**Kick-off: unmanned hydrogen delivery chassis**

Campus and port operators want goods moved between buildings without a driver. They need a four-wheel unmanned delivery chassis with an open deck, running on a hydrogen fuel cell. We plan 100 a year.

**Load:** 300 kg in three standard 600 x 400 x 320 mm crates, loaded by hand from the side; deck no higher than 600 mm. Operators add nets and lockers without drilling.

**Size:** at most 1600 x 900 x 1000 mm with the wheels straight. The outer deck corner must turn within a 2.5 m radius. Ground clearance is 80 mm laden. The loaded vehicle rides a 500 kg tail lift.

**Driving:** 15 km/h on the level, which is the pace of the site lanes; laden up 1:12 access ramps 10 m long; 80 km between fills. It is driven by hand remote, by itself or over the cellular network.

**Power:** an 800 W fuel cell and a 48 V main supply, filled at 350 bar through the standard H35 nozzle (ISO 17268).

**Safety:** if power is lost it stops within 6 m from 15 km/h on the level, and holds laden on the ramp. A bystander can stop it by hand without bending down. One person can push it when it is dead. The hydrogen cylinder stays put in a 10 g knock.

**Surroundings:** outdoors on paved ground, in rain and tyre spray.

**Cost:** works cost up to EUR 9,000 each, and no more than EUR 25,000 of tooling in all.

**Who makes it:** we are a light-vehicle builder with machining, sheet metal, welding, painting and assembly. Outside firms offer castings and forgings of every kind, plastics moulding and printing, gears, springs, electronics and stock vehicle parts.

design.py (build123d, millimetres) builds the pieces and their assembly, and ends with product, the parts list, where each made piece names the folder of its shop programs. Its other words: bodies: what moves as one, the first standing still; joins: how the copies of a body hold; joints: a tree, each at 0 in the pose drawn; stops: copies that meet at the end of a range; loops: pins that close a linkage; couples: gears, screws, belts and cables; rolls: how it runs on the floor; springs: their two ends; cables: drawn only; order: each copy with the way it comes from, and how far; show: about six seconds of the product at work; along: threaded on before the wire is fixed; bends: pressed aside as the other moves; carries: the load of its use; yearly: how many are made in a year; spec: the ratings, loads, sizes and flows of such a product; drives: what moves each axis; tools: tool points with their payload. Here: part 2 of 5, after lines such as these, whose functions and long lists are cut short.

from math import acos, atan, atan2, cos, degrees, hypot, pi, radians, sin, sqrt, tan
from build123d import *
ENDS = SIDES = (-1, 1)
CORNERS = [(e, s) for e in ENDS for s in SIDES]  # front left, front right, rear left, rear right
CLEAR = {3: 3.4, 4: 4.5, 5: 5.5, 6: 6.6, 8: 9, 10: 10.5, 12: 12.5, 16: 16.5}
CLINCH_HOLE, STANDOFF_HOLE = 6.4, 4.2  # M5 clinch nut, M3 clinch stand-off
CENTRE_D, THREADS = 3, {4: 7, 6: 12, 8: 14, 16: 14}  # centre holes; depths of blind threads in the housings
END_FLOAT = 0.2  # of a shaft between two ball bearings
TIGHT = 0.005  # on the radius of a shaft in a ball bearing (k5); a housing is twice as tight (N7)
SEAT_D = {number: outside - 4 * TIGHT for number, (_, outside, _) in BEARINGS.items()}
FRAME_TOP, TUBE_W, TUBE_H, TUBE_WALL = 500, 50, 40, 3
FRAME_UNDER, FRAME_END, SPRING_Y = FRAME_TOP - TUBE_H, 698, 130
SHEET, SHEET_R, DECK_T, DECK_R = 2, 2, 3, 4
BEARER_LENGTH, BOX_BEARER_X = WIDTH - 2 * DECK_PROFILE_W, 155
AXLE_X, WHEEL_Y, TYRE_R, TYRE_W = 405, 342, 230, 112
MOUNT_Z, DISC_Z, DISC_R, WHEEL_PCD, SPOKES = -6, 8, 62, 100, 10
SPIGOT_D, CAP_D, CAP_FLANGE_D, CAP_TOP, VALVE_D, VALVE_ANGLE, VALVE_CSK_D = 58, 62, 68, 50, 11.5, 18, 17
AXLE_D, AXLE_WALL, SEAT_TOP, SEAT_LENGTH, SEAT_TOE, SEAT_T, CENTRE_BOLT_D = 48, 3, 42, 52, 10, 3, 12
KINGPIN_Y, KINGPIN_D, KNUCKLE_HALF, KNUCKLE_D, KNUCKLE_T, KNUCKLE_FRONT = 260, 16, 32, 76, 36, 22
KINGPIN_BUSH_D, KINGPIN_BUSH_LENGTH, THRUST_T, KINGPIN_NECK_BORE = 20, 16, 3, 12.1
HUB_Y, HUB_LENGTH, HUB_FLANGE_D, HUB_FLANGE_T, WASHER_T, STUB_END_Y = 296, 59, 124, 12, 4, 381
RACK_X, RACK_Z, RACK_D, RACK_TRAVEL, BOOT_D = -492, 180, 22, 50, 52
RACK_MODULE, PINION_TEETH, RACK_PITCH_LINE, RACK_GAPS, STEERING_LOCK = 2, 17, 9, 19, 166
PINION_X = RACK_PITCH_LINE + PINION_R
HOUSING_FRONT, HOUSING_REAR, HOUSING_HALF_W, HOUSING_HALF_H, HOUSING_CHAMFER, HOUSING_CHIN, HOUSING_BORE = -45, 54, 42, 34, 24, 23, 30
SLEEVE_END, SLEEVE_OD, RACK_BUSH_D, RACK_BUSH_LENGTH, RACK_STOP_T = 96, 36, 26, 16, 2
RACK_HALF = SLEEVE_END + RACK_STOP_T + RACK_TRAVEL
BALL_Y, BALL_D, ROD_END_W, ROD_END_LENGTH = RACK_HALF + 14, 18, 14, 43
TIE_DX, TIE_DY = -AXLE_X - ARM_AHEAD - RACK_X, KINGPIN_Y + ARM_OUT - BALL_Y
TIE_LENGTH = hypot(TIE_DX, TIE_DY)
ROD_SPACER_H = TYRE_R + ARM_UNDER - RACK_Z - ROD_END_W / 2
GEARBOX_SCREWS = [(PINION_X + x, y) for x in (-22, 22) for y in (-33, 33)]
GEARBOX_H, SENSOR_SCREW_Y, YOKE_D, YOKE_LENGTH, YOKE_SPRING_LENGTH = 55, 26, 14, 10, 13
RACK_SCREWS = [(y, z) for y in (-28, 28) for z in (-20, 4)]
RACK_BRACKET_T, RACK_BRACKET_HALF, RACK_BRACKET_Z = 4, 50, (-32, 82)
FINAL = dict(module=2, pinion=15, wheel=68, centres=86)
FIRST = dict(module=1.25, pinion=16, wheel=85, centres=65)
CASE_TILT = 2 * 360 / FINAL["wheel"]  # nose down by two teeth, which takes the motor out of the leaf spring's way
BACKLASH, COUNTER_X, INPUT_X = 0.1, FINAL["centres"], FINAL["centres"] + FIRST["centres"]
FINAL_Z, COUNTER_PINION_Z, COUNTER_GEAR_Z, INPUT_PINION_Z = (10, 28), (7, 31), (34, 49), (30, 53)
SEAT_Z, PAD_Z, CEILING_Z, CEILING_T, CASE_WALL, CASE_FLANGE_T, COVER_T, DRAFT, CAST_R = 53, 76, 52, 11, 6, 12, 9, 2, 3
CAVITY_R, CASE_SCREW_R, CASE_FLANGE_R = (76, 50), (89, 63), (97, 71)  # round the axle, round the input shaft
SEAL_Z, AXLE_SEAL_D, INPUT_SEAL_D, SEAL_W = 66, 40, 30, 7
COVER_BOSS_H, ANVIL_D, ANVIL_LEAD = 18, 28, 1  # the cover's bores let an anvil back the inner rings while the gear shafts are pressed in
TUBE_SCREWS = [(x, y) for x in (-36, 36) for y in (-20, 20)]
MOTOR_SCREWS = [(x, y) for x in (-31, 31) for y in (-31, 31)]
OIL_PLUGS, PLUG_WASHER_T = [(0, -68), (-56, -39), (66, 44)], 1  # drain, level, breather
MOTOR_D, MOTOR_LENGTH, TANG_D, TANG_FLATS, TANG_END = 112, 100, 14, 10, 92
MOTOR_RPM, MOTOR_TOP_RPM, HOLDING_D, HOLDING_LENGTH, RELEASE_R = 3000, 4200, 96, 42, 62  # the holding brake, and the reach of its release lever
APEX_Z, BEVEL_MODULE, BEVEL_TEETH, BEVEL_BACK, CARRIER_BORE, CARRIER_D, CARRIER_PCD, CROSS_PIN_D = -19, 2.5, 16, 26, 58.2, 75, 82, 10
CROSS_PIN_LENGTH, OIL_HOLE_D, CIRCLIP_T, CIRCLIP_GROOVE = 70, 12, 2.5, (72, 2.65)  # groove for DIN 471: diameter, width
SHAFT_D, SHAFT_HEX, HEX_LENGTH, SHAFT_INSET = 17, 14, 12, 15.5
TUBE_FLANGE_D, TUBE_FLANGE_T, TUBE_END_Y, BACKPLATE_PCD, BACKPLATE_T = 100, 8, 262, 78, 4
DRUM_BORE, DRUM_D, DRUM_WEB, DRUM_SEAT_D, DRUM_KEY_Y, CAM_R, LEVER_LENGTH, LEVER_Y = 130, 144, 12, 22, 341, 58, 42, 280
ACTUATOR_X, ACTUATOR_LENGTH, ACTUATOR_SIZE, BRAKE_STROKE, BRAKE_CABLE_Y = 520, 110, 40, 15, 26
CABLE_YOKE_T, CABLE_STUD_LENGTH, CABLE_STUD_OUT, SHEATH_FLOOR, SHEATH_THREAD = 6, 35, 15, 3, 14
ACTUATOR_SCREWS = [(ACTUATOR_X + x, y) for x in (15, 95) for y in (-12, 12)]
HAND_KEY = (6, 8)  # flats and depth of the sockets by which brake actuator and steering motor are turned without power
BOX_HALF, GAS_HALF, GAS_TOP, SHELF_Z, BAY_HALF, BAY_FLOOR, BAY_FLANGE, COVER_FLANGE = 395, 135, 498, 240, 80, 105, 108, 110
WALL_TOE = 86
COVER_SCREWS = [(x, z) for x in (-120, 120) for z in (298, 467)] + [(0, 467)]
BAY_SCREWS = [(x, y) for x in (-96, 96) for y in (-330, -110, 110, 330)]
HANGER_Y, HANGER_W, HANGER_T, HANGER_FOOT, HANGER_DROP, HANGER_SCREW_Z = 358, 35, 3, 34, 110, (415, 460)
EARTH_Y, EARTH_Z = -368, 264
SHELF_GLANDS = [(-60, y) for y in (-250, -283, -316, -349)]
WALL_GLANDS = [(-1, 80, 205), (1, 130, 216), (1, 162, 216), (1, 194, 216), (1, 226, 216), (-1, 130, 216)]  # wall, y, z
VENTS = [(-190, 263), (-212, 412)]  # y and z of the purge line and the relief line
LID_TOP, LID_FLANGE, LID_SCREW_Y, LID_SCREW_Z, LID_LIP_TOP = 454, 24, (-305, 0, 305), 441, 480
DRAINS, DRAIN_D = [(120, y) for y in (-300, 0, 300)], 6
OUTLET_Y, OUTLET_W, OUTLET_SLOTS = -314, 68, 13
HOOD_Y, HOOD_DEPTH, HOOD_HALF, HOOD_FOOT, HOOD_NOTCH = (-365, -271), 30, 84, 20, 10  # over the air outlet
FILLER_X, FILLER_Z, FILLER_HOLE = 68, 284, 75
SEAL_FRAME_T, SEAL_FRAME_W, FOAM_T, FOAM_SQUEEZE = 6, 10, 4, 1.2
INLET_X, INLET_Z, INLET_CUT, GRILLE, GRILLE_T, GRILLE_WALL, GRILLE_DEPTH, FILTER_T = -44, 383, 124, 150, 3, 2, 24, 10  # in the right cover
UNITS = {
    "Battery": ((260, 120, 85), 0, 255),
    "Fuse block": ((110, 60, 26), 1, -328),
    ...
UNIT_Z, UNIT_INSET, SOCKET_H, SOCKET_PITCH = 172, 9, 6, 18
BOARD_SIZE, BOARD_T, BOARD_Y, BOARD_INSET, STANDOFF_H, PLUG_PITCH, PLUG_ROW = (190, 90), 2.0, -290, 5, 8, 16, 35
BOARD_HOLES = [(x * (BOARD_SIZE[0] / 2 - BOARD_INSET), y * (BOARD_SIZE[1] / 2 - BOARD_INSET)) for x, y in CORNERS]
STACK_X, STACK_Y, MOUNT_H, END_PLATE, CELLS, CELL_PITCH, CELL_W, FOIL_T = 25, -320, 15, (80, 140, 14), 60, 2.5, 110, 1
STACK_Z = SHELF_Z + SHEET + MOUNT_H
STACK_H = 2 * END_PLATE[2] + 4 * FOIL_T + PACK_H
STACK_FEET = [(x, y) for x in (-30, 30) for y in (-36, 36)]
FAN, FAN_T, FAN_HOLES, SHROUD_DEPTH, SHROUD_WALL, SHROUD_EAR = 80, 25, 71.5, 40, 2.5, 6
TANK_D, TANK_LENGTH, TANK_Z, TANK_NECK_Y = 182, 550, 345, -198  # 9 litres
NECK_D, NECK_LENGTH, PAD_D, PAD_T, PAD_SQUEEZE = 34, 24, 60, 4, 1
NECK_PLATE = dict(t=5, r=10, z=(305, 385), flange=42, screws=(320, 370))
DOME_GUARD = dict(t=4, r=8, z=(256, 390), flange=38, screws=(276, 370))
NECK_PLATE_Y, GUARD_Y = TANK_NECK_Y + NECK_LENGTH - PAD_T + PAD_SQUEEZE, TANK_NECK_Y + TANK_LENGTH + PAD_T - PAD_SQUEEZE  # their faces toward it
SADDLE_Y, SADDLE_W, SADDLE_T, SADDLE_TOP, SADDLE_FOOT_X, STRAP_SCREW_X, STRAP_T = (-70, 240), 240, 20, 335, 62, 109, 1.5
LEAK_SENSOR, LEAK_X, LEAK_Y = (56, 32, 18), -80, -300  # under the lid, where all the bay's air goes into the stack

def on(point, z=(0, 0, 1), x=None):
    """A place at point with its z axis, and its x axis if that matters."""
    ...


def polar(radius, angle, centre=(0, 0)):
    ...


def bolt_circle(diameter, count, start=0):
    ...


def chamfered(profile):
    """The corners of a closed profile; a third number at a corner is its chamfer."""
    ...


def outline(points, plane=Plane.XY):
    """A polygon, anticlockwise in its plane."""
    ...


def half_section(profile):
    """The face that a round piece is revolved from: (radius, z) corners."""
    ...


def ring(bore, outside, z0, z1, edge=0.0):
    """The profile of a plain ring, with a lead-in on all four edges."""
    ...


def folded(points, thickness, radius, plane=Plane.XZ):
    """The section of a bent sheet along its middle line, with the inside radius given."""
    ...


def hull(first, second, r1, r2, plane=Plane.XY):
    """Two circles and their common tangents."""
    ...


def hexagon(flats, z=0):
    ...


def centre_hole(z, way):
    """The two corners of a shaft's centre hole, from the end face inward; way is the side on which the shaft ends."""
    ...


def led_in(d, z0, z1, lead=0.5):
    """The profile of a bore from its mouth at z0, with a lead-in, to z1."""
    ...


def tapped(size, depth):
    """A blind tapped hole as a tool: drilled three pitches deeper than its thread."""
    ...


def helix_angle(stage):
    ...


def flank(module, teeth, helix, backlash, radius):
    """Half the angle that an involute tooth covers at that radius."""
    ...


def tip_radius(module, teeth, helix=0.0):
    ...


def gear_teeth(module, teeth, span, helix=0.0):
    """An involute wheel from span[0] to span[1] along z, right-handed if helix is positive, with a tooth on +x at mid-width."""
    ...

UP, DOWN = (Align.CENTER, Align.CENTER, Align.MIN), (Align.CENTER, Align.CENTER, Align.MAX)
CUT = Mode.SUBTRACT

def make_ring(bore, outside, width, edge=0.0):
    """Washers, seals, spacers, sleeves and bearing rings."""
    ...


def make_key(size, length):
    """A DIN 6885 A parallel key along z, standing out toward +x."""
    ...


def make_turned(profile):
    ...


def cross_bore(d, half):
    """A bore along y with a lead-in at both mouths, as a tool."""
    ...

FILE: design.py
def flanged_bush(bore, seat, length, flange, flange_t):
    """Its flange stands on z = 0; the seat is 0.05 tight."""
    return [(bore / 2, flange_t, 0.3), (flange / 2, flange_t), (flange / 2, 0), (seat / 2 + 0.025, 0), (seat / 2 + 0.025, flange_t - length, 0.4), (bore / 2, flange_t - length, 0.3)]


KINGPIN_BUSH = flanged_bush(KINGPIN_D + 0.05, KINGPIN_BUSH_D, KINGPIN_BUSH_LENGTH, 30, THRUST_T)
RACK_BUSH = flanged_bush(RACK_D + 0.05, RACK_BUSH_D, RACK_BUSH_LENGTH, 32, RACK_STOP_T)
MOUNT_Y = WHEEL_Y + MOUNT_Z
HUB_FACE, HUB_SEAT = MOUNT_Y - HUB_Y, SEAT_D[6204] / 2
HUB = [
    (HUB_SEAT, 0, 0.5), (SPIGOT_D / 2, 0, 1), (SPIGOT_D / 2, HUB_FACE - HUB_FLANGE_T, 3), (HUB_FLANGE_D / 2, HUB_FACE - HUB_FLANGE_T, 1), (HUB_FLANGE_D / 2, HUB_FACE, 1), (SPIGOT_D / 2, HUB_FACE),
    (SPIGOT_D / 2, HUB_LENGTH, 1), (HUB_SEAT, HUB_LENGTH, 0.5), (HUB_SEAT, HUB_LENGTH - 14), (20, HUB_LENGTH - 14), (20, 14), (HUB_SEAT, 14),
]
HUB_SPACER = ring(20.2, 27, 0, HUB_LENGTH - 28, 0.3)
HUB_WASHER = ring(CLEAR[16], 28, 0, WASHER_T, 0.3)
ROD_SPACER = ring(CLEAR[10], 15, 0, ROD_SPACER_H, 0.3)


def make_kingpin_bush():
    return make_turned(KINGPIN_BUSH)


def make_rack_bush():
    return make_turned(RACK_BUSH)


def make_hub_spacer():
    return make_turned(HUB_SPACER)


def make_hub_washer():
    return make_turned(HUB_WASHER)


def make_rod_end_spacer():
    return make_turned(ROD_SPACER)


def make_front_hub():
    with BuildPart() as hub:
        revolve(half_section(HUB), Axis.Z)
        with Locations(*bolt_circle(WHEEL_PCD, 4, 45)):
            Hole(5)  # M10
    return hub.part


# ---------------------------------------------------------------- steering: the rack lies on y, the pinion stands behind it

UPPER_SEAT, PINION_ROOM = (SEAT_D[6004], HOUSING_HALF_H, 18.5), (40, 18.5, -16)  # diameter, from, to
LOWER_SEAT, MAGNET_HOLE = (SEAT_D[6002], -16, -25 - END_FLOAT), (26, -25 - END_FLOAT, -HOUSING_HALF_H)
PINION_BORE = [*led_in(*UPPER_SEAT), *led_in(*PINION_ROOM, 0)[2:], *led_in(*LOWER_SEAT)[1:], *led_in(*MAGNET_HOLE, 0)[2:], (0, -HOUSING_HALF_H)]
HOUSING_PLAN = [(HOUSING_REAR, HOUSING_HALF_W, 3), (HOUSING_FRONT, HOUSING_HALF_W, HOUSING_CHAMFER), (HOUSING_FRONT, -HOUSING_HALF_W, HOUSING_CHAMFER), (HOUSING_REAR, -HOUSING_HALF_W, 3)]
CHIN = [(HOUSING_FRONT, HOUSING_CHIN - HOUSING_HALF_H), (HOUSING_FRONT, -HOUSING_HALF_H), (HOUSING_FRONT + 1.5 * HOUSING_CHIN, -HOUSING_HALF_H)]


def make_rack_housing():
    with BuildPart() as housing:
        extrude(outline(chamfered(HOUSING_PLAN)), HOUSING_HALF_H, both=True)
        extrude(outline(CHIN, Plane.XZ), HOUSING_HALF_W, both=True, mode=CUT)
        add(cross_bore(HOUSING_BORE, HOUSING_HALF_W), mode=CUT)
        with Locations((PINION_X, 0)):
            add(make_turned(PINION_BORE), mode=CUT)
        with Locations(on((HOUSING_FRONT, 0, 0), (-1, 0, 0))):
            Cylinder(YOKE_D / 2, -HOUSING_FRONT, align=DOWN, mode=CUT)
            Cylinder(8, THREADS[16], align=DOWN, mode=CUT)  # M16 for the yoke's plug
        with Locations(*[(x, y, HOUSING_HALF_H) for x, y in GEARBOX_SCREWS]):
            add(tapped(6, THREADS[6]), mode=CUT)
        with Locations(*[on((PINION_X, s * SENSOR_SCREW_Y, -HOUSING_HALF_H), (0, 0, -1)) for s in SIDES]):
            add(tapped(4, THREADS[4]), mode=CUT)
        with Locations(*[on((HOUSING_REAR, y, z), (1, 0, 0)) for y, z in RACK_SCREWS]):
            add(tapped(8, THREADS[8]), mode=CUT)
    return housing.part


SLEEVE_LENGTH = SLEEVE_END - HOUSING_HALF_W
RACK_SLEEVE = [
    (12, -24, 0.3), (HOUSING_BORE / 2 + 0.035, -24, 0.8), (HOUSING_BORE / 2 + 0.035, 0), (SLEEVE_OD / 2, 0), (SLEEVE_OD / 2, SLEEVE_LENGTH, 1),
    (RACK_BUSH_D / 2, SLEEVE_LENGTH, 0.5), (RACK_BUSH_D / 2, SLEEVE_LENGTH - RACK_BUSH_LENGTH), (12, SLEEVE_LENGTH - RACK_BUSH_LENGTH),
]
RACK_BAR = [(0, -RACK_HALF), (RACK_D / 2 - 0.02, -RACK_HALF, 1), (RACK_D / 2 - 0.02, RACK_HALF, 1), (0, RACK_HALF)]
RACK_THREAD = 18


def make_rack_sleeve():
    return make_turned(RACK_SLEEVE)


def make_rack():
    """Along z, its teeth toward +x, with a gap in the middle."""
    pitch, slope = pi * RACK_MODULE, tan(radians(20))
    gap = [(RACK_PITCH_LINE + h, s * (pitch / 4 + BACKLASH / 2 + h * slope)) for h, s in ((-1.25 * RACK_MODULE, -1), (RACK_MODULE + 0.5, -1), (RACK_MODULE + 0.5, 1), (-1.25 * RACK_MODULE, 1))]
    with BuildPart() as rack:
        revolve(half_section(RACK_BAR), Axis.Z)
        with BuildSketch(Plane.XZ):
            with GridLocations(0, pitch, 1, RACK_GAPS):
                Polygon(*gap, align=None)
        extrude(amount=RACK_D, both=True, mode=CUT)
        with Locations(*[on((0, 0, s * RACK_HALF), (0, 0, s)) for s in SIDES]):
            add(tapped(12, RACK_THREAD), mode=CUT)
    return rack.part


PINION_SPAN, PINION_KEY = (-13, 13), (5, 20, 52)  # key: size, length, z
PINION_SHAFT = [(0, -32), (7.5 + TIGHT, -32, 0.5), (7.5 + TIGHT, -16), (10, -16), (10, PINION_SPAN[0]), (13, PINION_SPAN[0]), (13, 19), (10 + TIGHT, 19), (10 + TIGHT, 32, 0.5), (7, 32), (7, 66, 0.8), (0, 66)]


def keyseat(d, key):
    """The room for a key in a shaft of diameter d, as a tool."""
    size, length, z = key
    return Pos(d / 2 - 0.6 * size, 0, z) * make_key(size, length)


def make_steering_pinion():
    with BuildPart() as pinion:
        revolve(half_section(PINION_SHAFT), Axis.Z)
        add(gear_teeth(RACK_MODULE, PINION_TEETH, PINION_SPAN))
        add(keyseat(14, PINION_KEY), mode=CUT)
        with Locations((0, 0, PINION_SHAFT[0][1])):
            Cylinder(3.05, 3, align=UP, mode=CUT)
    return pinion.part


YOKE_PAD = [(0, 0), (YOKE_D / 2 - 0.1, 0, 0.5), (YOKE_D / 2 - 0.1, YOKE_LENGTH, 0.5), (0, YOKE_LENGTH)]
YOKE_SPRING = dict(wire=1.6, outer=12, active_coils=3, free_length=17, fitted_length=YOKE_SPRING_LENGTH)


def make_yoke_pad():
    return make_turned(YOKE_PAD)


def make_yoke_spring():
    return make_ring(YOKE_SPRING["outer"] - 2 * YOKE_SPRING["wire"], YOKE_SPRING["outer"], YOKE_SPRING_LENGTH)


def make_rack_bracket():
    """A channel whose legs are notched to the beam; the rack's axis is the origin."""
    t, (low, high) = RACK_BRACKET_T, RACK_BRACKET_Z
    web, y, beam = HOUSING_REAR + t / 2, RACK_BRACKET_HALF - t / 2, (-AXLE_X - RACK_X, TYRE_R - RACK_Z)
    toe = beam[0] - 1
    with BuildPart() as bracket:
        extrude(folded([(toe, -y), (web, -y), (web, y), (toe, y)], t, t, Plane.XY.offset(low)), high - low, dir=(0, 0, 1))
        extrude(outline([(HOUSING_REAR + 24, low), (toe, low), (toe, 10)], Plane.XZ), 2 * RACK_BRACKET_HALF, both=True, mode=CUT)
        with Locations((beam[0], 0, beam[1])):
            Cylinder(AXLE_D / 2, 4 * RACK_BRACKET_HALF, rotation=(90, 0, 0), mode=CUT)
        with Locations(*[on((web, y, z), (1, 0, 0)) for y, z in RACK_SCREWS]):
            Cylinder(CLEAR[8] / 2, t, mode=CUT)
    return bracket.part


def make_steering_gearbox():
    """Worm gear motor; its spigot holds the pinion's upper bearing."""
    with BuildPart() as case:
        with BuildSketch():
            RectangleRounded(55, 2 * HOUSING_HALF_W - 2, 7)
        extrude(amount=GEARBOX_H)
        Cylinder(20.95, 3, align=DOWN)
        with Locations(on((-27.5, 10, 31), (-1, 0, 0))):
            add(make_turned([(0, 0), (24, 0), (24, 10), (29, 10), (29, 92, 5), (0, 92)]))
        extrude(on((-27.5 - 92, 10, 31), (-1, 0, 0)) * hexagon(HAND_KEY[0]), HAND_KEY[1], dir=(1, 0, 0), mode=CUT)
        with Locations((0, 0, GEARBOX_H)):
            Box(18, 22, 8, align=UP)
        Cylinder(16, 3, align=DOWN, mode=CUT)
        Cylinder(12.55, 45, align=UP, mode=CUT)
        with Locations(*[(x - PINION_X, y) for x, y in GEARBOX_SCREWS]):
            Hole(CLEAR[6] / 2)
    return case.part


def make_gearbox_output():
    with BuildPart() as output:
        revolve(half_section(ring(14.02, 25, -2, 45)), Axis.Z)
        Box(9.3, PINION_KEY[0], 100, align=(Align.MIN, Align.CENTER, Align.CENTER), mode=CUT)
    return output.part


def make_angle_sensor():
    with BuildPart() as sensor:
        with BuildSketch():
            SlotCenterToCenter(2 * SENSOR_SCREW_Y, 12, rotation=90)
        extrude(amount=4)
        Cylinder(18, 12, align=UP)
        with Locations(*[(0, s * SENSOR_SCREW_Y) for s in SIDES]):
            Hole(CLEAR[4] / 2)
    return sensor.part


def make_joint_socket():
    """The inner ball joint's socket, with its M12 stud; the ball's centre is the origin and the rod leaves toward +z."""
    back = RACK_HALF - BALL_Y
    with BuildPart() as socket:
        revolve(half_section([(0, back - 14), (6, back - 14, 0.6), (6, back), (13.5, back), (13.5, 6, 4), (7.6, 6), (6.5, 4), (0, 4)]), Axis.Z)
        Sphere(BALL_D / 2 + 0.03, mode=CUT)
    return socket.part


TIE_THREAD = (TIE_LENGTH - ROD_END_LENGTH - 12, TIE_LENGTH - ROD_END_LENGTH + 17)


def make_tie_rod():
    with BuildPart() as rod:
        Sphere(BALL_D / 2)
        Cylinder(5, TIE_THREAD[1], align=UP)
    return rod.part


def make_rod_end():
    """ISO 12240-4 female rod end M10: its shank points to -z and its ball's bore lies on x."""
    with BuildPart() as end:
        Cylinder(14, 10, rotation=(0, 90, 0))
        revolve(half_section([(0, -10), (5, -10), (7.5, -20), (7.5, -ROD_END_LENGTH), (5, -ROD_END_LENGTH), (5, -23), (0, -23)]), Axis.Z)
        Sphere(9.53, mode=CUT)
    return end.part


def make_rod_end_ball():
    with BuildPart() as ball:
        Sphere(9.5)
        Box(30, 30, ROD_END_W, mode=Mode.INTERSECT)
        Hole(5.01)
    return ball.part


BOOT_START, BOOT_FOLDS, BOOT_FOLD, BOOT_WALL = 86, 9, 9, 1.5


BOOT_NECK = Pos(0, 0, BALL_Y - BOOT_START) * Rot(0, degrees(atan2(-TIE_DX, TIE_DY)), 0) * Pos(0, 0, 23)


def make_boot():
    """Bellows from the rack sleeve to the tie rod, along z, with +x ahead."""
    first = SLEEVE_END - BOOT_START + 4
    last = first + BOOT_FOLDS * BOOT_FOLD
    folds = [(BOOT_D / 2 - 5 * (k % 2 == 0), first + k * BOOT_FOLD / 2) for k in range(2 * BOOT_FOLDS + 1)]
    inside = [(r - BOOT_WALL - 1, z) for r, z in folds]
    with BuildPart() as boot:
        revolve(half_section([(SLEEVE_OD / 2 - 0.2, 0), (SLEEVE_OD / 2 + 2, 0), *folds, (10, last + 3), (0, last + 3), (0, last + 1), *inside[::-1], (SLEEVE_OD / 2 - 0.2, first - 4)]), Axis.Z)
        with Locations(BOOT_NECK):
            Cylinder(7.5, 11, align=UP)
            Cylinder(4.8, 30, mode=CUT)
    return boot.part


# ---------------------------------------------------------------- gear case and rear axle

CASE_ENDS = (0, 0), (INPUT_X, 0)
CASE_LEAN = degrees(acos((CASE_SCREW_R[0] - CASE_SCREW_R[1]) / INPUT_X))


def along_case(share, side):
    """A point on the straight run of the case's screw line."""
    a, b = polar(CASE_SCREW_R[0], side * CASE_LEAN), polar(CASE_SCREW_R[1], side * CASE_LEAN, CASE_ENDS[1])
    return a[0] + share * (b[0] - a[0]), a[1] + share * (b[1] - a[1])


CASE_SCREWS = [p for s in SIDES for p in (polar(CASE_SCREW_R[0], s * 156), polar(CASE_SCREW_R[0], s * 108), along_case(0.2, s), along_case(0.75, s), polar(CASE_SCREW_R[1], s * 35, CASE_ENDS[1]))]
CASE_DOWELS = [polar(CASE_SCREW_R[0], 180), polar(CASE_SCREW_R[1], 0, CASE_ENDS[1])]
PAD_SCREWS = [polar(hypot(x, y), degrees(atan2(y, x)) + CASE_TILT) for x, y in TUBE_SCREWS]  # the axle tubes stay level
SPOT_D, SPOT_DEPTH, PLUG_SPOT_D, DOWEL_DEPTH = 12, 2, 16, 9


def drafted(first, second, r1, r2, z0, z1, slope=DRAFT):
    """A hull of two circles that narrows from z0 to z1."""
    less = abs(z1 - z0) * tan(radians(slope))
    with BuildPart() as part:
        loft([hull(first, second, r1, r2, Plane.XY.offset(z0)), hull(first, second, r1 - less, r2 - less, Plane.XY.offset(z1))], ruled=True)
    return part.part


def boss(x, r, z0, z1, slope=DRAFT):
    return Pos(x, 0) * make_turned([(0, z0), (r, z0), (r - abs(z1 - z0) * tan(radians(slope)), z1), (0, z1)])


def lugs(x, screws, r, z0, z1):
    """Two crossed ribs that end in screw bosses."""
    return [drafted((x + a, b), (x - a, -b), r, r, z0, z1) for a, b in screws[:2]]


def case_cavity():
    with BuildPart() as cavity:
        add(drafted(*CASE_ENDS, *(r + 4 * tan(radians(DRAFT)) for r in CAVITY_R), -4, CEILING_Z))
        fillet(cavity.edges().group_by(Axis.Z)[-1], CAST_R)
    return cavity.part


def case_casting(stock=0.0):
    """The motor half as it is cast, with stock on the split face and the pads."""
    top, pad = CEILING_Z + CEILING_T, PAD_Z + stock
    with BuildPart() as case:
        add(drafted(*CASE_ENDS, *CASE_FLANGE_R, 0, CASE_FLANGE_T))
        add(drafted(*CASE_ENDS, *(r + CASE_WALL for r in CAVITY_R), 0, top))
        fillet(case.faces().filter_by(Plane.XY).sort_by(Axis.Z)[1].inner_wires()[0].edges(), 2)
        fillet(case.edges().group_by(Axis.Z)[-1], CAST_R)
        if stock:
            add(drafted(*CASE_ENDS, *CASE_FLANGE_R, 0, -stock))
        add([boss(0, 31, top - 1, pad), boss(COUNTER_X, 25, top - 1, SEAT_Z + 18), boss(INPUT_X, 25, top - 4, pad)])
        add(lugs(0, PAD_SCREWS, 10, top - 1, pad) + lugs(INPUT_X, MOTOR_SCREWS, 8, top - 4, pad))
        add(case_cavity(), mode=CUT)
    return case.part


def cover_bowl():
    with BuildPart() as bowl:
        add(boss(0, 50.5, 4, -CEILING_Z, 9))
        fillet(bowl.edges().group_by(Axis.Z)[0], CAST_R)
    return bowl.part


def cover_casting(stock=0.0):
    """The other half, with a bowl for the differential."""
    pad = -PAD_Z - stock
    with BuildPart() as cover:
        add(drafted(*CASE_ENDS, *CASE_FLANGE_R, 0, -COVER_T))
        add([boss(0, 56, -1, -CEILING_Z - CASE_WALL, 9), boss(COUNTER_X, 25, -1, -COVER_BOSS_H), boss(INPUT_X, 25, -1, -COVER_BOSS_H)])
        fillet([edge for edge in cover.edges().filter_by(GeomType.CIRCLE) if edge.is_closed and abs(edge.arc_center.Z + COVER_T) < 0.1], 2)
        if stock:
            add(drafted(*CASE_ENDS, *CASE_FLANGE_R, 0, stock))
        add([boss(0, 31, -CEILING_Z, pad), *lugs(0, PAD_SCREWS, 12, -1, pad)])
        add(cover_bowl(), mode=CUT)
    return cover.part


# Bearing seats: x; the seat's diameter, mouth and shoulder; the diameter and end of the bore behind it
CASE_SEATS = [
    (0, SEAT_D[6005], CEILING_Z, SEAT_Z + 12 + END_FLOAT, AXLE_SEAL_D, PAD_Z), (COUNTER_X, SEAT_D[6003], CEILING_Z, SEAT_Z + 10 + END_FLOAT, 28, SEAT_Z + 12),
    (INPUT_X, SEAT_D[6003], CEILING_Z, SEAT_Z + 10 + END_FLOAT, INPUT_SEAL_D, PAD_Z),
]
GEAR_COVER_SEATS = [(0, SEAT_D[6005], -CEILING_Z, -SEAT_Z - 12, AXLE_SEAL_D, -PAD_Z), *[(x, SEAT_D[6003], 0, -10, ANVIL_D, -COVER_BOSS_H) for x in (COUNTER_X, INPUT_X)]]


def seat_bores(seats):
    return [Pos(x, 0) * make_turned([*led_in(d, z0, z1), (then_d / 2, z1), (then_d / 2, z2), (0, z2)]) for x, d, z0, z1, then_d, z2 in seats]


def make_gear_case():
    with BuildPart() as case:
        add(case_casting())
        add(seat_bores(CASE_SEATS), mode=CUT)
        with Locations(*CASE_SCREWS):
            Hole(3)  # M6
        with Locations(*CASE_DOWELS):
            Hole(3)
        with Locations(*[(x, y, PAD_Z) for x, y in PAD_SCREWS]):
            add(tapped(8, THREADS[8]), mode=CUT)
        with Locations(*[(INPUT_X + x, y, PAD_Z) for x, y in MOTOR_SCREWS]):
            add(tapped(6, THREADS[6]), mode=CUT)
    return case.part


def make_gear_cover():
    with BuildPart() as cover:
        add(cover_casting())
        add(seat_bores(GEAR_COVER_SEATS), mode=CUT)
        with Locations((COUNTER_X, 0, -COVER_BOSS_H), (INPUT_X, 0, -COVER_BOSS_H)):
            Cone(ANVIL_D / 2 + ANVIL_LEAD, ANVIL_D / 2, ANVIL_LEAD, align=UP, mode=CUT)
        with Locations(*CASE_SCREWS):
            Hole(CLEAR[6] / 2)
        with Locations(*CASE_DOWELS):
            Hole(3.025)
        with Locations(*OIL_PLUGS):
            Hole(4)  # M8
        for points, d in ((CASE_SCREWS, SPOT_D), (OIL_PLUGS, PLUG_SPOT_D)):
            with Locations(*[(x, y, SPOT_DEPTH - COVER_T) for x, y in points]):
                Cylinder(d / 2, SPOT_DEPTH, align=DOWN, mode=CUT)
        with Locations(*[on((x, y, -PAD_Z), (0, 0, -1)) for x, y in PAD_SCREWS]):
            add(tapped(8, THREADS[8]), mode=CUT)
    return cover.part


def make_sealing_cap():
    """Closes an anvil's bore: a steel cup in rubber, its bottom at z = 0 and its open side toward the bearing."""
    r, wall_t = ANVIL_D / 2 + 0.15, 1.5
    return make_turned([(0, 0), (r, 0, 0.4), (r, -SEAL_W, 0.4), (r - wall_t, -SEAL_W), (r - wall_t, -wall_t), (0, -wall_t)])


INPUT_NECK_R, INPUT_COLLAR = 8.5, 8  # the neck lies under the pinion's roots, so that the hob runs out
INPUT_TIP_R = tip_radius(FIRST["module"], FIRST["pinion"], helix_angle(FIRST))
INPUT_SHAFT = [
    (0, -10), (8.5 + TIGHT, -10, 0.5), (8.5 + TIGHT, 0), (11, 0), (11, INPUT_COLLAR), (INPUT_NECK_R, INPUT_COLLAR + 6), (INPUT_NECK_R, INPUT_PINION_Z[0]), (INPUT_TIP_R, INPUT_PINION_Z[0]),
    (INPUT_TIP_R, SEAT_Z, 0.8), (8.5 + TIGHT, SEAT_Z), (8.5 + TIGHT, PAD_Z - 1, 0.8), (TANG_D / 2, PAD_Z - 1), (TANG_D / 2, TANG_END, 0.8), (0, TANG_END),
]
COUNTER_KEY = (6, 14, 42)
COUNTERSHAFT = [(0, -10), (8.5 + TIGHT, -10, 0.5), (8.5 + TIGHT, 0), (11, 0), (11, COUNTER_PINION_Z[0]), (13, COUNTER_PINION_Z[0]), (13, COUNTER_GEAR_Z[0]), (10.015, COUNTER_GEAR_Z[0]), (10.015, SEAT_Z, 0.5), (8.5 + TIGHT, SEAT_Z), (8.5 + TIGHT, SEAT_Z + 10, 0.5), (0, SEAT_Z + 10)]


def make_input_shaft():
    """The ends of its teeth bear on the upper bearing's inner ring, and are chamfered clear of the outer one."""
    with BuildPart() as shaft:
        revolve(half_section([corner for corner in INPUT_SHAFT if corner[0] != INPUT_TIP_R]), Axis.Z)
        add(gear_teeth(FIRST["module"], FIRST["pinion"], INPUT_PINION_Z, helix_angle(FIRST)))
        revolve(half_section([(INPUT_TIP_R + 1, SEAT_Z - 1.8), (INPUT_TIP_R + 1, SEAT_Z + 1), (INPUT_TIP_R - 1.8, SEAT_Z + 1)]), Axis.Z, mode=CUT)
        with Locations(*[(0, s * (TANG_FLATS / 2 + 5), PAD_Z + 2) for s in SIDES]):
            Box(20, 10, 30, align=UP, mode=CUT)
    return shaft.part


def make_countershaft():
    with BuildPart() as shaft:
        revolve(half_section(COUNTERSHAFT), Axis.Z)
        add(gear_teeth(FINAL["module"], FINAL["pinion"], COUNTER_PINION_Z, -helix_angle(FINAL)))
        add(keyseat(20, COUNTER_KEY), mode=CUT)
    return shaft.part


def keyway(d, size):
    """How far from the axis a hub's keyway reaches."""
    return d / 2 + 0.4 * size + 0.4


COUNTER_BORE = led_in(20, *COUNTER_GEAR_Z)[:-1] + led_in(20, *COUNTER_GEAR_Z[::-1])[-2::-1]


def make_counter_gear():
    with BuildPart() as gear:
        add(gear_teeth(FIRST["module"], FIRST["wheel"], COUNTER_GEAR_Z, -helix_angle(FIRST)))
        add(make_turned(COUNTER_BORE), mode=CUT)
        Box(keyway(20, 6), 6, 200, align=(Align.MIN, Align.CENTER, Align.CENTER), mode=CUT)
    return gear.part


JOURNAL_BORE, CUP_FLOOR, CUP_MOUTH = SHAFT_D / 2 + 0.04, APEX_Z - BEVEL_BACK, APEX_Z + BEVEL_BACK
FINAL_HUB = [
    (JOURNAL_BORE, CUP_MOUTH, 0.5), (CARRIER_BORE / 2 - 0.03, CUP_MOUTH, 0.5), (CARRIER_BORE / 2 - 0.03, FINAL_Z[0]), (16, FINAL_Z[0] + 4),
    (16, SEAT_Z), (12.5 + TIGHT, SEAT_Z), (12.5 + TIGHT, SEAT_Z + 12, 0.5), (JOURNAL_BORE, SEAT_Z + 12, 0.5),
]
CARRIER_FLANGE_Z = FINAL_Z[0] - 8
CARRIER = [
    (JOURNAL_BORE, -SEAT_Z - 12, 0.5), (12.5 + TIGHT, -SEAT_Z - 12, 0.5), (12.5 + TIGHT, -SEAT_Z), (16, -SEAT_Z), (16, CUP_FLOOR - 5), (CARRIER_D / 2, CUP_FLOOR - 5, 3), (CARRIER_D / 2, CARRIER_FLANGE_Z),
    (48, CARRIER_FLANGE_Z, 0.5), (48, FINAL_Z[0], 0.5), (CARRIER_BORE / 2, FINAL_Z[0], 0.5), (CARRIER_BORE / 2, CUP_FLOOR), (JOURNAL_BORE, CUP_FLOOR, 0.5),
]
CARRIER_SCREWS, COUNTERBORE = bolt_circle(CARRIER_PCD, 6, 30), (11, 6)


def make_final_gear():
    with BuildPart() as gear:
        add(gear_teeth(FINAL["module"], FINAL["wheel"], FINAL_Z, helix_angle(FINAL)))
        Hole(12)
        revolve(half_section(FINAL_HUB), Axis.Z)
        with Locations(*[(x, y, FINAL_Z[1]) for x, y in CARRIER_SCREWS]):
            CounterBoreHole(CLEAR[6] / 2, COUNTERBORE[0] / 2, COUNTERBORE[1])
    return gear.part


def make_carrier():
    with BuildPart() as carrier:
        revolve(half_section(CARRIER), Axis.Z)
        with Locations(*CARRIER_SCREWS):
            Hole(3)  # M6
        with Locations((0, 0, APEX_Z)):
            Cylinder(CROSS_PIN_D / 2, CARRIER_D + 2, rotation=(0, 90, 0), mode=CUT)
            Cylinder(OIL_HOLE_D / 2, CARRIER_D + 2, rotation=(90, 0, 0), mode=CUT)
        revolve(half_section(ring(CIRCLIP_GROOVE[0], CARRIER_D + 2, APEX_Z - CIRCLIP_GROOVE[1] / 2, APEX_Z + CIRCLIP_GROOVE[1] / 2)), Axis.Z, mode=CUT)
    return carrier.part


def make_bevel_gear(spider):
    """A forged mitre gear with its apex at the origin and a gap on +x. A spider gear has a domed back, a side gear a hexagon bore."""
    cone, virtual = BEVEL_MODULE * BEVEL_TEETH / sqrt(2), BEVEL_TEETH * sqrt(2)
    back = [(14, 25.3), (10, 27.1), (5, 28.5), (0, 28.5)] if spider else [(14, BEVEL_BACK - 0.1), (0, BEVEL_BACK - 0.1)]
    rise = [(r, 180 / virtual - flank(BEVEL_MODULE, virtual, 0, 0.35, r)) for r in (cone + h * BEVEL_MODULE for h in (-1.2, -0.6, -0.2, 0.2, 0.6, 1.05))]
    edge = [polar(r, a) for r, a in rise]

    def gap(share):
        heel = Plane((0, 0, share * cone * sqrt(2)), x_dir=(1, 0, -1), z_dir=(1, 0, 1))
        return outline([(share * x, share * y) for x, y in edge + [(x, -y) for x, y in edge[::-1]]], heel)

    with BuildPart() as cutter:
        loft([gap(0.55), gap(1.15)], ruled=True)
    with BuildPart() as gear:
        revolve(half_section([(0, 15.2), (12, 15.2), (14.7, 12.6), (21.5, 18.4), (17.3, 22.6), *back]), Axis.Z)
        with PolarLocations(0, BEVEL_TEETH):
            add(cutter.part, mode=CUT)
        if spider:
            Hole(CROSS_PIN_D / 2 + 0.03)
        else:
            extrude(hexagon(SHAFT_HEX + 0.05), 40, mode=CUT)
    return gear.part


DRUM_BACK_Y, DRUM_KEY = MOUNT_Y - DRUM_WEB, (6, 20, DRUM_KEY_Y)


def half_shaft_profile(side):
    """z is the distance from the middle of the vehicle."""
    start, collar, hub_end = side * APEX_Z + SHAFT_INSET, HUB_Y - 15, HUB_Y + HUB_LENGTH - 0.5
    return [
        *centre_hole(start, -1)[::-1], (SHAFT_D / 2, start, 1), (SHAFT_D / 2, PAD_Z + 4), (9.5, PAD_Z + 4), (11, PAD_Z + 16), (11, collar - 18), (16, collar - 6), (16, collar), (12.5 + TIGHT, collar), (12.5 + TIGHT, DRUM_BACK_Y - 1, 0.5),
        (DRUM_SEAT_D / 2 - 0.03, DRUM_BACK_Y - 1), (DRUM_SEAT_D / 2 - 0.03, hub_end, 0.5), (8, hub_end), (8, STUB_END_Y, 1.5), *centre_hole(STUB_END_Y, 1),
    ]


def make_half_shaft(side):
    profile = half_shaft_profile(side)
    with BuildPart() as shaft:
        revolve(half_section(profile), Axis.Z)
        with BuildSketch(Plane.XY.offset(profile[1][1])):
            Circle(SHAFT_D)
            RegularPolygon(SHAFT_HEX / 2, 6, major_radius=False, mode=CUT)
        extrude(amount=HEX_LENGTH, mode=CUT)
        add(keyseat(DRUM_SEAT_D, DRUM_KEY), mode=CUT)
    return shaft.part


def make_left_half_shaft():
    return make_half_shaft(-1)


def make_right_half_shaft():
    return make_half_shaft(1)


TUBE_SPIGOT_R = AXLE_D / 2 - AXLE_WALL - 0.1
TUBE_FLANGE = [
    (12, -3, 0.5), (AXLE_SEAL_D / 2 - 0.04, -3, 0.5), (AXLE_SEAL_D / 2 - 0.04, 0), (TUBE_FLANGE_D / 2, 0, 0.5), (TUBE_FLANGE_D / 2, TUBE_FLANGE_T, 0.5),
    (TUBE_SPIGOT_R, TUBE_FLANGE_T), (TUBE_SPIGOT_R, TUBE_FLANGE_T + 8, 1), (12, TUBE_FLANGE_T + 8, 0.5),
]
AXLE_END_H = HUB_Y - TUBE_END_Y
AXLE_END = [
    (18, -8, 0.5), (TUBE_SPIGOT_R, -8, 1), (TUBE_SPIGOT_R, 0), (AXLE_D / 2, 0), (AXLE_D / 2, 6), (31, 14), (31, AXLE_END_H - 8), (46, AXLE_END_H - 8, 0.5), (46, AXLE_END_H, 0.5),
    (SEAT_D[6205] / 2, AXLE_END_H, 0.5), (SEAT_D[6205] / 2, AXLE_END_H - 15), (18, AXLE_END_H - 15),
]
BACKPLATE_SCREWS = bolt_circle(BACKPLATE_PCD, 4, 45)
DRUM_SPACER = ring(25.1, 33, 0, DRUM_BACK_Y - HUB_Y, 0.3)
DRUM_LIP = HUB_Y + BACKPLATE_T + 2 - MOUNT_Y
DRUM = [
    (DRUM_SEAT_D / 2, -DRUM_WEB, 0.5), (DRUM_BORE / 2, -DRUM_WEB), (DRUM_BORE / 2, DRUM_LIP, 1), (DRUM_D / 2, DRUM_LIP, 1), (DRUM_D / 2, 0, 3), (SPIGOT_D / 2, 0),
    (SPIGOT_D / 2, HUB_LENGTH - HUB_FACE, 1), (DRUM_SEAT_D / 2, HUB_LENGTH - HUB_FACE, 0.5),
]


def make_drum_spacer():
    return make_turned(DRUM_SPACER)


def make_tube_flange():
    with BuildPart() as flange:
        revolve(half_section(TUBE_FLANGE), Axis.Z)
        with Locations(*TUBE_SCREWS):
            Hole(CLEAR[8] / 2)
    return flange.part


def make_axle_end():
    with BuildPart() as end:
        revolve(half_section(AXLE_END), Axis.Z)
        with Locations(*BACKPLATE_SCREWS):
            Hole(3)  # M6
    return end.part


def make_brake_drum():
    with BuildPart() as drum:
        revolve(half_section(DRUM), Axis.Z)
        with Locations(*bolt_circle(WHEEL_PCD, 4, 45)):
            Hole(5)  # M10
        Box(keyway(DRUM_SEAT_D, 6), 6, 100, align=(Align.MIN, Align.CENTER, Align.CENTER), mode=CUT)
    return drum.part


LEVER_Z, CABLE_STOP = LEVER_Y - HUB_Y, 45


def make_brake_plate(side):
    """Backplate with two shoes; x points up to the cam, and the cable's stop lies ahead."""
    ahead, reach = -side * CABLE_STOP, CAM_R + LEVER_LENGTH
    with BuildPart() as brake:
        revolve(half_section(ring(40, DRUM_D + 4, 0, BACKPLATE_T)), Axis.Z)
        with BuildSketch(Plane.XY.offset(BACKPLATE_T + 3)):
            Circle(DRUM_BORE / 2 - 0.4)
            Circle(DRUM_BORE / 2 - 8, mode=CUT)
            with Locations((CAM_R, 0)):
                Rectangle(30, 15, mode=CUT)
        extrude(amount=19)
        with Locations(*[(*polar(59, a), BACKPLATE_T) for a in (60, 180, 300)]):
            Cylinder(4, 4, align=UP)
        with Locations((50, ahead, -3)):
            Box(reach - 42, 6, 3, align=(Align.MIN, Align.CENTER, Align.MIN))
        with Locations((reach, ahead, -3)):
            Box(16, 6, 22, align=DOWN)
        with Locations(on((reach, ahead, LEVER_Z + 2), (0, 1, 0))):
            Cylinder(1.5, 6, mode=CUT)
        with Locations(*BACKPLATE_SCREWS):
            Cylinder(CLEAR[6] / 2, BACKPLATE_T, align=UP, mode=CUT)
        with Locations((CAM_R, 0)):
            Cylinder(6.04, BACKPLATE_T, align=UP, mode=CUT)
    return brake.part


def make_brake_lever():
    with BuildPart() as lever:
        extrude(hull((0, 0), (LEVER_LENGTH, 0), 9, 6, Plane.XY.offset(LEVER_Z)), 4)
        revolve(half_section([(0, LEVER_Z), (8, LEVER_Z), (8, -0.1), (6, -0.1), (6, BACKPLATE_T + 0.1), (7, BACKPLATE_T + 0.1), (7, BACKPLATE_T + 2), (0, BACKPLATE_T + 2)]), Axis.Z)
        with Locations((0, 0, BACKPLATE_T + 2)):
            Box(11, 10, 19, align=UP)
    return lever.part

def make_drive_motor():
    """Finned brushless motor with Hall sensors, and on its tail the spring-applied brake with the housing of its hand release."""
    tail = MOTOR_LENGTH + HOLDING_LENGTH
    with BuildPart() as motor:
        revolve(half_section([(0, -3), (INPUT_SEAL_D / 2 - 0.03, -3), (INPUT_SEAL_D / 2 - 0.03, 0), (MOTOR_D / 2 - 4, 0, 2), (MOTOR_D / 2 - 4, MOTOR_LENGTH, 2), (HOLDING_D / 2, MOTOR_LENGTH), (HOLDING_D / 2, tail, 3), (0, tail)]), Axis.Z)
        with BuildSketch(Plane.XY.offset(10)):
            with PolarLocations(MOTOR_D / 2 - 3, 24):
                Rectangle(6, 4)
        extrude(amount=MOTOR_LENGTH - 20)
        with Locations((MOTOR_D / 2 - 8, 0, 6)):
            Box(14, 36, 22, align=(Align.MIN, Align.CENTER, Align.MIN))
        with Locations((0, RELEASE_R, tail - 14)):
            Box(24, RELEASE_R - HOLDING_D / 2 + 4, 18, align=(Align.CENTER, Align.MAX, Align.CENTER))
        with Locations(*[(x, y, MOTOR_LENGTH) for x, y in MOTOR_SCREWS]):
            Cylinder(6, HOLDING_LENGTH, align=UP, mode=CUT)
        revolve(half_section([(0, -3), (12.1, -3), (12.1, 8), (25.4, 8), (25.4, 80), (0, 80)]), Axis.Z, mode=CUT)
        with Locations(*MOTOR_SCREWS):
            Hole(CLEAR[6] / 2)
    return motor.part


def make_motor_rotor():
    with BuildPart() as rotor:
        revolve(half_section([(0, 2.5), (12, 2.5), (12, 8.1), (25, 8.1), (25, 79.9), (0, 79.9)]), Axis.Z)
        with BuildSketch():
            Circle(TANG_D / 2 + 0.05)
            Rectangle(20, TANG_FLATS + 0.1, mode=Mode.INTERSECT)
        extrude(amount=TANG_END - PAD_Z + 2, mode=CUT)
    return rotor.part


def make_actuator():
    """Linear actuator; its nose is at the origin, the body along +x, and its top is tapped."""
    with BuildPart() as body:
        with BuildSketch(Plane.YZ):
            RectangleRounded(ACTUATOR_SIZE, ACTUATOR_SIZE, 4)
        extrude(amount=ACTUATOR_LENGTH)
        with Locations(on((0, 0, 0), (1, 0, 0))):
            Cylinder(8.05, 60, align=UP, mode=CUT)
        with Locations(*[(x - ACTUATOR_X, y, ACTUATOR_SIZE / 2) for x, y in ACTUATOR_SCREWS]):
            Cylinder(2.5, 9, align=DOWN, mode=CUT)
        extrude(Pos(ACTUATOR_LENGTH - 15, 0) * hexagon(HAND_KEY[0], -ACTUATOR_SIZE / 2), HAND_KEY[1], dir=(0, 0, 1), mode=CUT)
    return body.part


ROD_OUT, ROD_THREAD = 25, 18


def make_actuator_rod():
    return make_turned([(0, BRAKE_STROKE - 60), (8, BRAKE_STROKE - 60), (8, ROD_OUT), (4, ROD_OUT), (4, ROD_OUT + ROD_THREAD, 0.6), (0, ROD_OUT + ROD_THREAD)])


def make_cable_yoke():
    """Pulls both brake cables; each is set by the two nuts on its stud."""
    with BuildPart() as bar:
        with BuildSketch():
            SlotCenterToCenter(2 * BRAKE_CABLE_Y, 24)
            Circle(CLEAR[8] / 2, mode=CUT)
            with GridLocations(2 * BRAKE_CABLE_Y, 0, 2, 1):
                Circle(CLEAR[6] / 2, mode=CUT)
        extrude(amount=CABLE_YOKE_T)
    return bar.part


def make_panel_switch(head_d, head_h):
    """A switch or knob for a 16 mm panel hole, with its M16 x 1.5 barrel toward -z."""
    return make_turned([(0, -32), (6.5, -32), (6.5, -14), (8, -14), (8, 0), (11, 0), (11, 4), (7, 4), (7, head_h - 10), (head_d / 2, head_h - 10), (head_d / 2, head_h, 4), (0, head_h)])


# ---------------------------------------------------------------- power box


def wall(side, half, y, z):
    """A place on the outside of a box wall, z pointing out."""
    return on((side * half, y, z), (side, 0, 0), (0, 1, 0))


def unit_place(name):
    """A cased unit's base, with z into the bay and x across the vehicle."""
    _, side, y = UNITS[name]
    return on((side * (BAY_HALF - SHEET), y, UNIT_Z), (-side, 0, 0), (0, 1, 0)) if side else on((0, y, BAY_FLOOR + SHEET), x=(0, 1, 0))


def unit_holes(size):
    """Tapped holes in a unit's base: two in the small ones, four in the others."""
    x, y = size[0] / 2 - UNIT_INSET, size[1] / 2 - UNIT_INSET
    return [(-x, 0), (x, 0)] if size[0] < 60 else [(a * x, b * y) for a, b in CORNERS]


def from_outside(place, holes):
    """Where screws bear that pass through the sheet into a unit's base."""
    return [place * on((x, y, -SHEET), (0, 0, -1)) for x, y in holes]


LEAK_PLACE = on((LEAK_X, LEAK_Y, LID_TOP - SHEET), (0, 0, -1), (0, 1, 0))
BOARD_PLACE = on((0, BOARD_Y, BAY_FLOOR + STANDOFF_H), x=(0, 1, 0))
STACK_PLACE = Pos(STACK_X, STACK_Y, STACK_Z)
UNIT_SCREWS = [seat for name, (size, _, _) in UNITS.items() for seat in from_outside(unit_place(name), unit_holes(size))]
LEAK_SCREWS = from_outside(LEAK_PLACE, unit_holes(LEAK_SENSOR))
MOUNT_SCREWS = from_outside(Pos(STACK_X, STACK_Y, SHELF_Z + SHEET), STACK_FEET)
SADDLE_SCREWS = from_outside(Pos(0, 0, SHELF_Z + SHEET), [(s * SADDLE_FOOT_X, y) for y in SADDLE_Y for s in SIDES])
HANGER_SCREWS = [wall(e, GAS_HALF, s * HANGER_Y, z) for e, s in CORNERS for z in HANGER_SCREW_Z]
EARTH_SCREW = wall(-1, GAS_HALF, EARTH_Y, EARTH_Z)
COVER_SEATS = [on((x, s * BOX_HALF, z), (0, s, 0)) for s in SIDES for x, z in COVER_SCREWS]
SHELF_SEATS = [on((x, y, SHELF_Z), (0, 0, -1)) for x, y in BAY_SCREWS]
OUTLET_Z = STACK_Z + STACK_H / 2
LID_SCREWS = [wall(e, GAS_HALF, y, LID_SCREW_Z) for e in ENDS for y in LID_SCREW_Y]
HOOD_SCREWS = [wall(1, GAS_HALF, LID_SCREW_Y[0], z) for z in (2 * OUTLET_Z - LID_SCREW_Z, LID_SCREW_Z)]  # the upper one holds the lid too
LID_CLINCHES = [seat * Pos(0, 0, -SHEET) for seat in LID_SCREWS] + [seat for seat in COVER_SEATS if abs(seat.position.X) < 1]
WALL_CLINCHES = [*HANGER_SCREWS, EARTH_SCREW, HOOD_SCREWS[0], *[seat for seat in COVER_SEATS if abs(seat.position.X) > 1], *[Pos(0, 0, SHEET * (seat.position.X < 0)) * seat for seat in SHELF_SEATS]]
STANDOFF_SEATS = [BOARD_PLACE * Pos(x, y, -STANDOFF_H) for x, y in BOARD_HOLES]
WALL_GLAND_SEATS = [wall(side, BAY_HALF, y, z) for side, y, z in WALL_GLANDS]
SHELF_GLAND_SEATS = [Pos(x, y, SHELF_Z + SHEET) for x, y in SHELF_GLANDS]
VENT_SEATS = [wall(1, GAS_HALF, y, z) for y, z in VENTS]
GUARD_OUT, PLATE_SCREW_INSET = GUARD_Y + DOME_GUARD["t"], 10
PLATE_SCREWS = [wall(e, GAS_HALF, y - plate["flange"] + PLATE_SCREW_INSET, z) for e in ENDS for plate, y in ((NECK_PLATE, NECK_PLATE_Y), (DOME_GUARD, GUARD_OUT)) for z in plate["screws"]]
FILLER = on((FILLER_X, GUARD_OUT, FILLER_Z), (0, 1, 0))
FAN_Z = [OUTLET_Z + s * FAN / 2 for s in SIDES]
LOUVRE_W, LOUVRE_PITCH = 7, 12


def pierced(seats, d):
    """Holes through the sheet under those places, as tools."""
    return [seat * Solid.make_cylinder(d / 2, 4 * SHEET, Plane.XY.offset(-2 * SHEET)) for seat in seats]


def louvres(place, length, count):
    with BuildPart() as slots:
        with BuildSketch(Plane(place)):
            with GridLocations(0, LOUVRE_PITCH, 1, count):
                SlotOverall(length, LOUVRE_W)
        extrude(amount=2 * SHEET, both=True)
    return slots.part


def bay_wall(e, foot_z, toe_x):
    """One long wall of the gas bay with its foot, its end flanges and its notches for the frame, which also drain the lid."""
    x, bend = e * (GAS_HALF - SHEET / 2), SHEET + SHEET_R
    with BuildPart() as sheet:
        extrude(folded([(x, GAS_TOP), (x, foot_z + SHEET / 2), (toe_x, foot_z + SHEET / 2)], SHEET, SHEET_R), BOX_HALF - bend, both=True)
        for s in SIDES:
            y = s * (BOX_HALF - SHEET / 2)
            extrude(folded([(x, y - s * 6), (x, y), (e * COVER_FLANGE, y)], SHEET, SHEET_R, Plane.XY.offset(foot_z + 2 * bend)), GAS_TOP - foot_z - 2 * bend, dir=(0, 0, 1))
        with Locations(*[(x, s * SPRING_Y, LID_TOP) for s in SIDES]):
            Box(2 * SHEET, TUBE_W + 6, 2 * TUBE_H, align=UP, mode=CUT)
        for seats, d in ((WALL_CLINCHES, CLINCH_HOLE), (LID_SCREWS + PLATE_SCREWS, CLEAR[5])):
            add(pierced([seat for seat in seats if seat.position.X * e > 0], d), mode=CUT)
    return sheet.part


def make_gas_bay():
    """The shelf and the rear wall."""
    with BuildPart() as bay:
        add(bay_wall(1, SHELF_Z, -GAS_HALF))
        with Locations(*[(0, s * (BOX_HALF - 3), SHELF_Z) for s in SIDES]):
            Box(2 * (GAS_HALF - 8), 6, SHEET, align=UP)
        add(pierced([seat for seat in SHELF_SEATS if seat.position.X < 0] + MOUNT_SCREWS, CLEAR[5]) + pierced([Pos(x, y, SHELF_Z) for x, y in DRAINS], DRAIN_D), mode=CUT)
        add(pierced(SHELF_GLAND_SEATS + VENT_SEATS, CLEAR[16]) + pierced(SADDLE_SCREWS, CLEAR[6]), mode=CUT)
        add(louvres(wall(1, GAS_HALF, OUTLET_Y, OUTLET_Z), OUTLET_W, OUTLET_SLOTS), mode=CUT)
    return bay.part


def make_inlet_wall():
    # The front wall, on the side where the stack breathes in, stands on the shelf, as a trough so deep won't pass the press brake
    return bay_wall(-1, SHELF_Z + SHEET, -WALL_TOE)


def make_bay_lid():
    """Closes the gas bay under the frame rails: its long edges turn down inside the walls, its ends up behind the covers."""
    x, y, z, bend = GAS_HALF - 1.5 * SHEET, BOX_HALF - SHEET / 2, LID_TOP - SHEET / 2, SHEET + SHEET_R
    with BuildPart() as lid:
        extrude(folded([(-x, LID_TOP - LID_FLANGE), (-x, z), (x, z), (x, LID_TOP - LID_FLANGE)], SHEET, SHEET_R), BOX_HALF - bend - 1, both=True)
        extrude(folded([(-y, LID_LIP_TOP), (-y, z), (y, z), (y, LID_LIP_TOP)], SHEET, SHEET_R, Plane.YZ), COVER_FLANGE - 1, both=True)
        add(pierced(LID_CLINCHES, CLINCH_HOLE) + pierced(LEAK_SCREWS, CLEAR[4]), mode=CUT)
    return lid.part


def make_outlet_hood():
    """Stands between the air outlet and the rear tyre, open at both sides; its upper foot is cut back for the box hanger."""
    foot, face, leg, toe = GAS_HALF + SHEET / 2, GAS_HALF + HOOD_DEPTH - SHEET / 2, HOOD_HALF - SHEET / 2, HOOD_HALF + HOOD_FOOT
    corners = [(foot, -toe), (foot, -leg), (face, -leg), (face, leg), (foot, leg), (foot, toe)]
    with BuildPart() as hood:
        extrude(folded([(x, OUTLET_Z + z) for x, z in corners], SHEET, SHEET_R, Plane.XZ.offset(-HOOD_Y[1])), HOOD_Y[1] - HOOD_Y[0], dir=(0, -1, 0))
        with Locations((GAS_HALF, HANGER_W / 2 + 2 - HANGER_Y, OUTLET_Z)):
            Box(2 * HOOD_NOTCH, HANGER_W, 2 * toe, align=(Align.CENTER, Align.MAX, Align.MIN), mode=CUT)
        add(pierced(HOOD_SCREWS, CLEAR[5]), mode=CUT)
    return hood.part


def make_electrics_bay():
    x, top, floor = BAY_HALF - SHEET / 2, SHELF_Z - SHEET / 2, BAY_FLOOR + SHEET / 2
    with BuildPart() as bay:
        extrude(folded([(-BAY_FLANGE, top), (-x, top), (-x, floor), (x, floor), (x, top), (BAY_FLANGE, top)], SHEET, SHEET_R), BOX_HALF, both=True)
        add(pierced(SHELF_SEATS, CLEAR[5]) + pierced(UNIT_SCREWS, CLEAR[4]) + pierced(STANDOFF_SEATS, STANDOFF_HOLE), mode=CUT)
        add(pierced(WALL_GLAND_SEATS, CLEAR[16]), mode=CUT)
    return bay.part


def make_box_cover(filler=False):
    half = [(BAY_HALF + 1, BAY_FLOOR), (BAY_HALF + 1, SHELF_Z - SHEET), (GAS_HALF, SHELF_Z - SHEET), (GAS_HALF, GAS_TOP)]
    with BuildPart() as cover:
        with BuildSketch() as plate:
            Polygon(*half, *[(-x, z) for x, z in half[::-1]], align=None)
            fillet(plate.vertices(), 3)
            with Locations(*COVER_SCREWS):
                Circle(CLEAR[5] / 2, mode=CUT)
            if filler:
                with Locations((-FILLER_X, FILLER_Z)):
                    Circle(FILLER_HOLE / 2, mode=CUT)
                with Locations((-INLET_X, INLET_Z)):
                    RectangleRounded(INLET_CUT, INLET_CUT, 1, mode=CUT)
        extrude(amount=SHEET)
    return cover.part


def make_filler_cover():
    # The right cover, with the ways in for the filling nozzle and for the air
    return make_box_cover(filler=True)


def bay_mouth(inset):
    """The opening of the electrics bay, less inset all round."""
    with BuildSketch() as mouth:
        RectangleRounded(2 * (BAY_HALF - SHEET - inset), SHELF_Z - BAY_FLOOR - SHEET - 2 * inset, max(1, 4 - inset))
    return mouth.sketch


def make_seal_frame():
    """Bonded inside a cover, it enters the electrics bay and presses the foam against the bay's walls."""
    with BuildPart() as frame:
        extrude(bay_mouth(FOAM_T - FOAM_SQUEEZE), SEAL_FRAME_T)
        extrude(bay_mouth(FOAM_T - FOAM_SQUEEZE + SEAL_FRAME_W), SEAL_FRAME_T, mode=CUT)
    return frame.part


def make_cover_seal():
    with BuildPart() as seal:
        extrude(bay_mouth(-FOAM_SQUEEZE), SEAL_FRAME_T)
        extrude(bay_mouth(FOAM_T - FOAM_SQUEEZE), SEAL_FRAME_T, mode=CUT)
    return seal.part


def cross_plate(plate, back):
    """A channel from wall to wall, its back at that y and its tapped flanges toward the left."""
    t, (low, high) = plate["t"], plate["z"]
    x, y, toe = GAS_HALF - SHEET - t / 2, back - t / 2, back - plate["flange"]
    with BuildPart() as channel:
        extrude(folded([(-x, toe), (-x, y), (x, y), (x, toe)], t, plate["r"], Plane.XY.offset(low)), high - low, dir=(0, 0, 1))
        with Locations(*[on((0, toe + PLATE_SCREW_INSET, z), (1, 0, 0)) for z in plate["screws"]]):
            Cylinder(2.5, 2 * GAS_HALF, mode=CUT)  # M5
    return channel.part


def make_neck_plate():
    """Stops the cylinder at its shoulder, so that a jolt doesn't load the pipes."""
    with BuildPart() as plate:
        add(cross_plate(NECK_PLATE, NECK_PLATE_Y))
        with Locations(on((0, NECK_PLATE_Y, TANK_Z), (0, 1, 0))):
            Cylinder(NECK_D / 2 + 1, NECK_PLATE["t"], align=DOWN, mode=CUT)
    return plate.part


def make_dome_guard():
    """Stops the cylinder at its dome, shields it from a knock on the flank, and carries the fill receptacle."""
    with BuildPart() as guard:
        add(cross_plate(DOME_GUARD, GUARD_OUT))
        with Locations(FILLER):
            Cylinder(CLEAR[16] / 2, DOME_GUARD["t"], align=DOWN, mode=CUT)
    return guard.part


def make_filler_plug():
    """Blanking grommet; it is pulled out by its rim for filling."""
    r = FILLER_HOLE / 2
    return make_turned([(0, 2.5), (r + 3.5, 2.5, 1), (r + 3.5, 0), (r + 0.3, 0), (r + 0.3, -SHEET), (r + 1, -SHEET), (r - 0.5, -5), (r - 3, -5), (r - 3, 0.5), (0, 0.5)])


RECEPTACLE_STUB = 26


def make_receptacle():
    """H35 receptacle of ISO 17268, 25 across, with its bulkhead thread and a 6 mm tube fitting toward -z."""
    return make_turned([(2, -RECEPTACLE_STUB), (6, -RECEPTACLE_STUB), (6, -14), (8, -14), (8, 0), (15, 0), (15, 5), (12.5, 5), (12.5, 14), (10.5, 16), (10.5, 20), (12.5, 22), (12.5, 35, 1.5), (0, 35), (0, -10), (2, -10)])


def make_box_hanger():
    """Its upright lies on the box wall at x = 0 and its foot under a deck bearer at z = 0."""
    t = HANGER_T
    with BuildPart() as hanger:
        extrude(folded([(t / 2, -HANGER_DROP), (t / 2, -t / 2), (HANGER_FOOT, -t / 2)], t, t), HANGER_W / 2, both=True)
        with Locations((BOX_BEARER_X - GAS_HALF, 0)):
            Hole(CLEAR[6] / 2)
        with Locations(*[on((0, 0, z - FRAME_TOP), (1, 0, 0)) for z in HANGER_SCREW_Z]):
            Cylinder(CLEAR[5] / 2, t, align=UP, mode=CUT)
    return hanger.part


GRILLE_BODY = INLET_CUT - 0.6
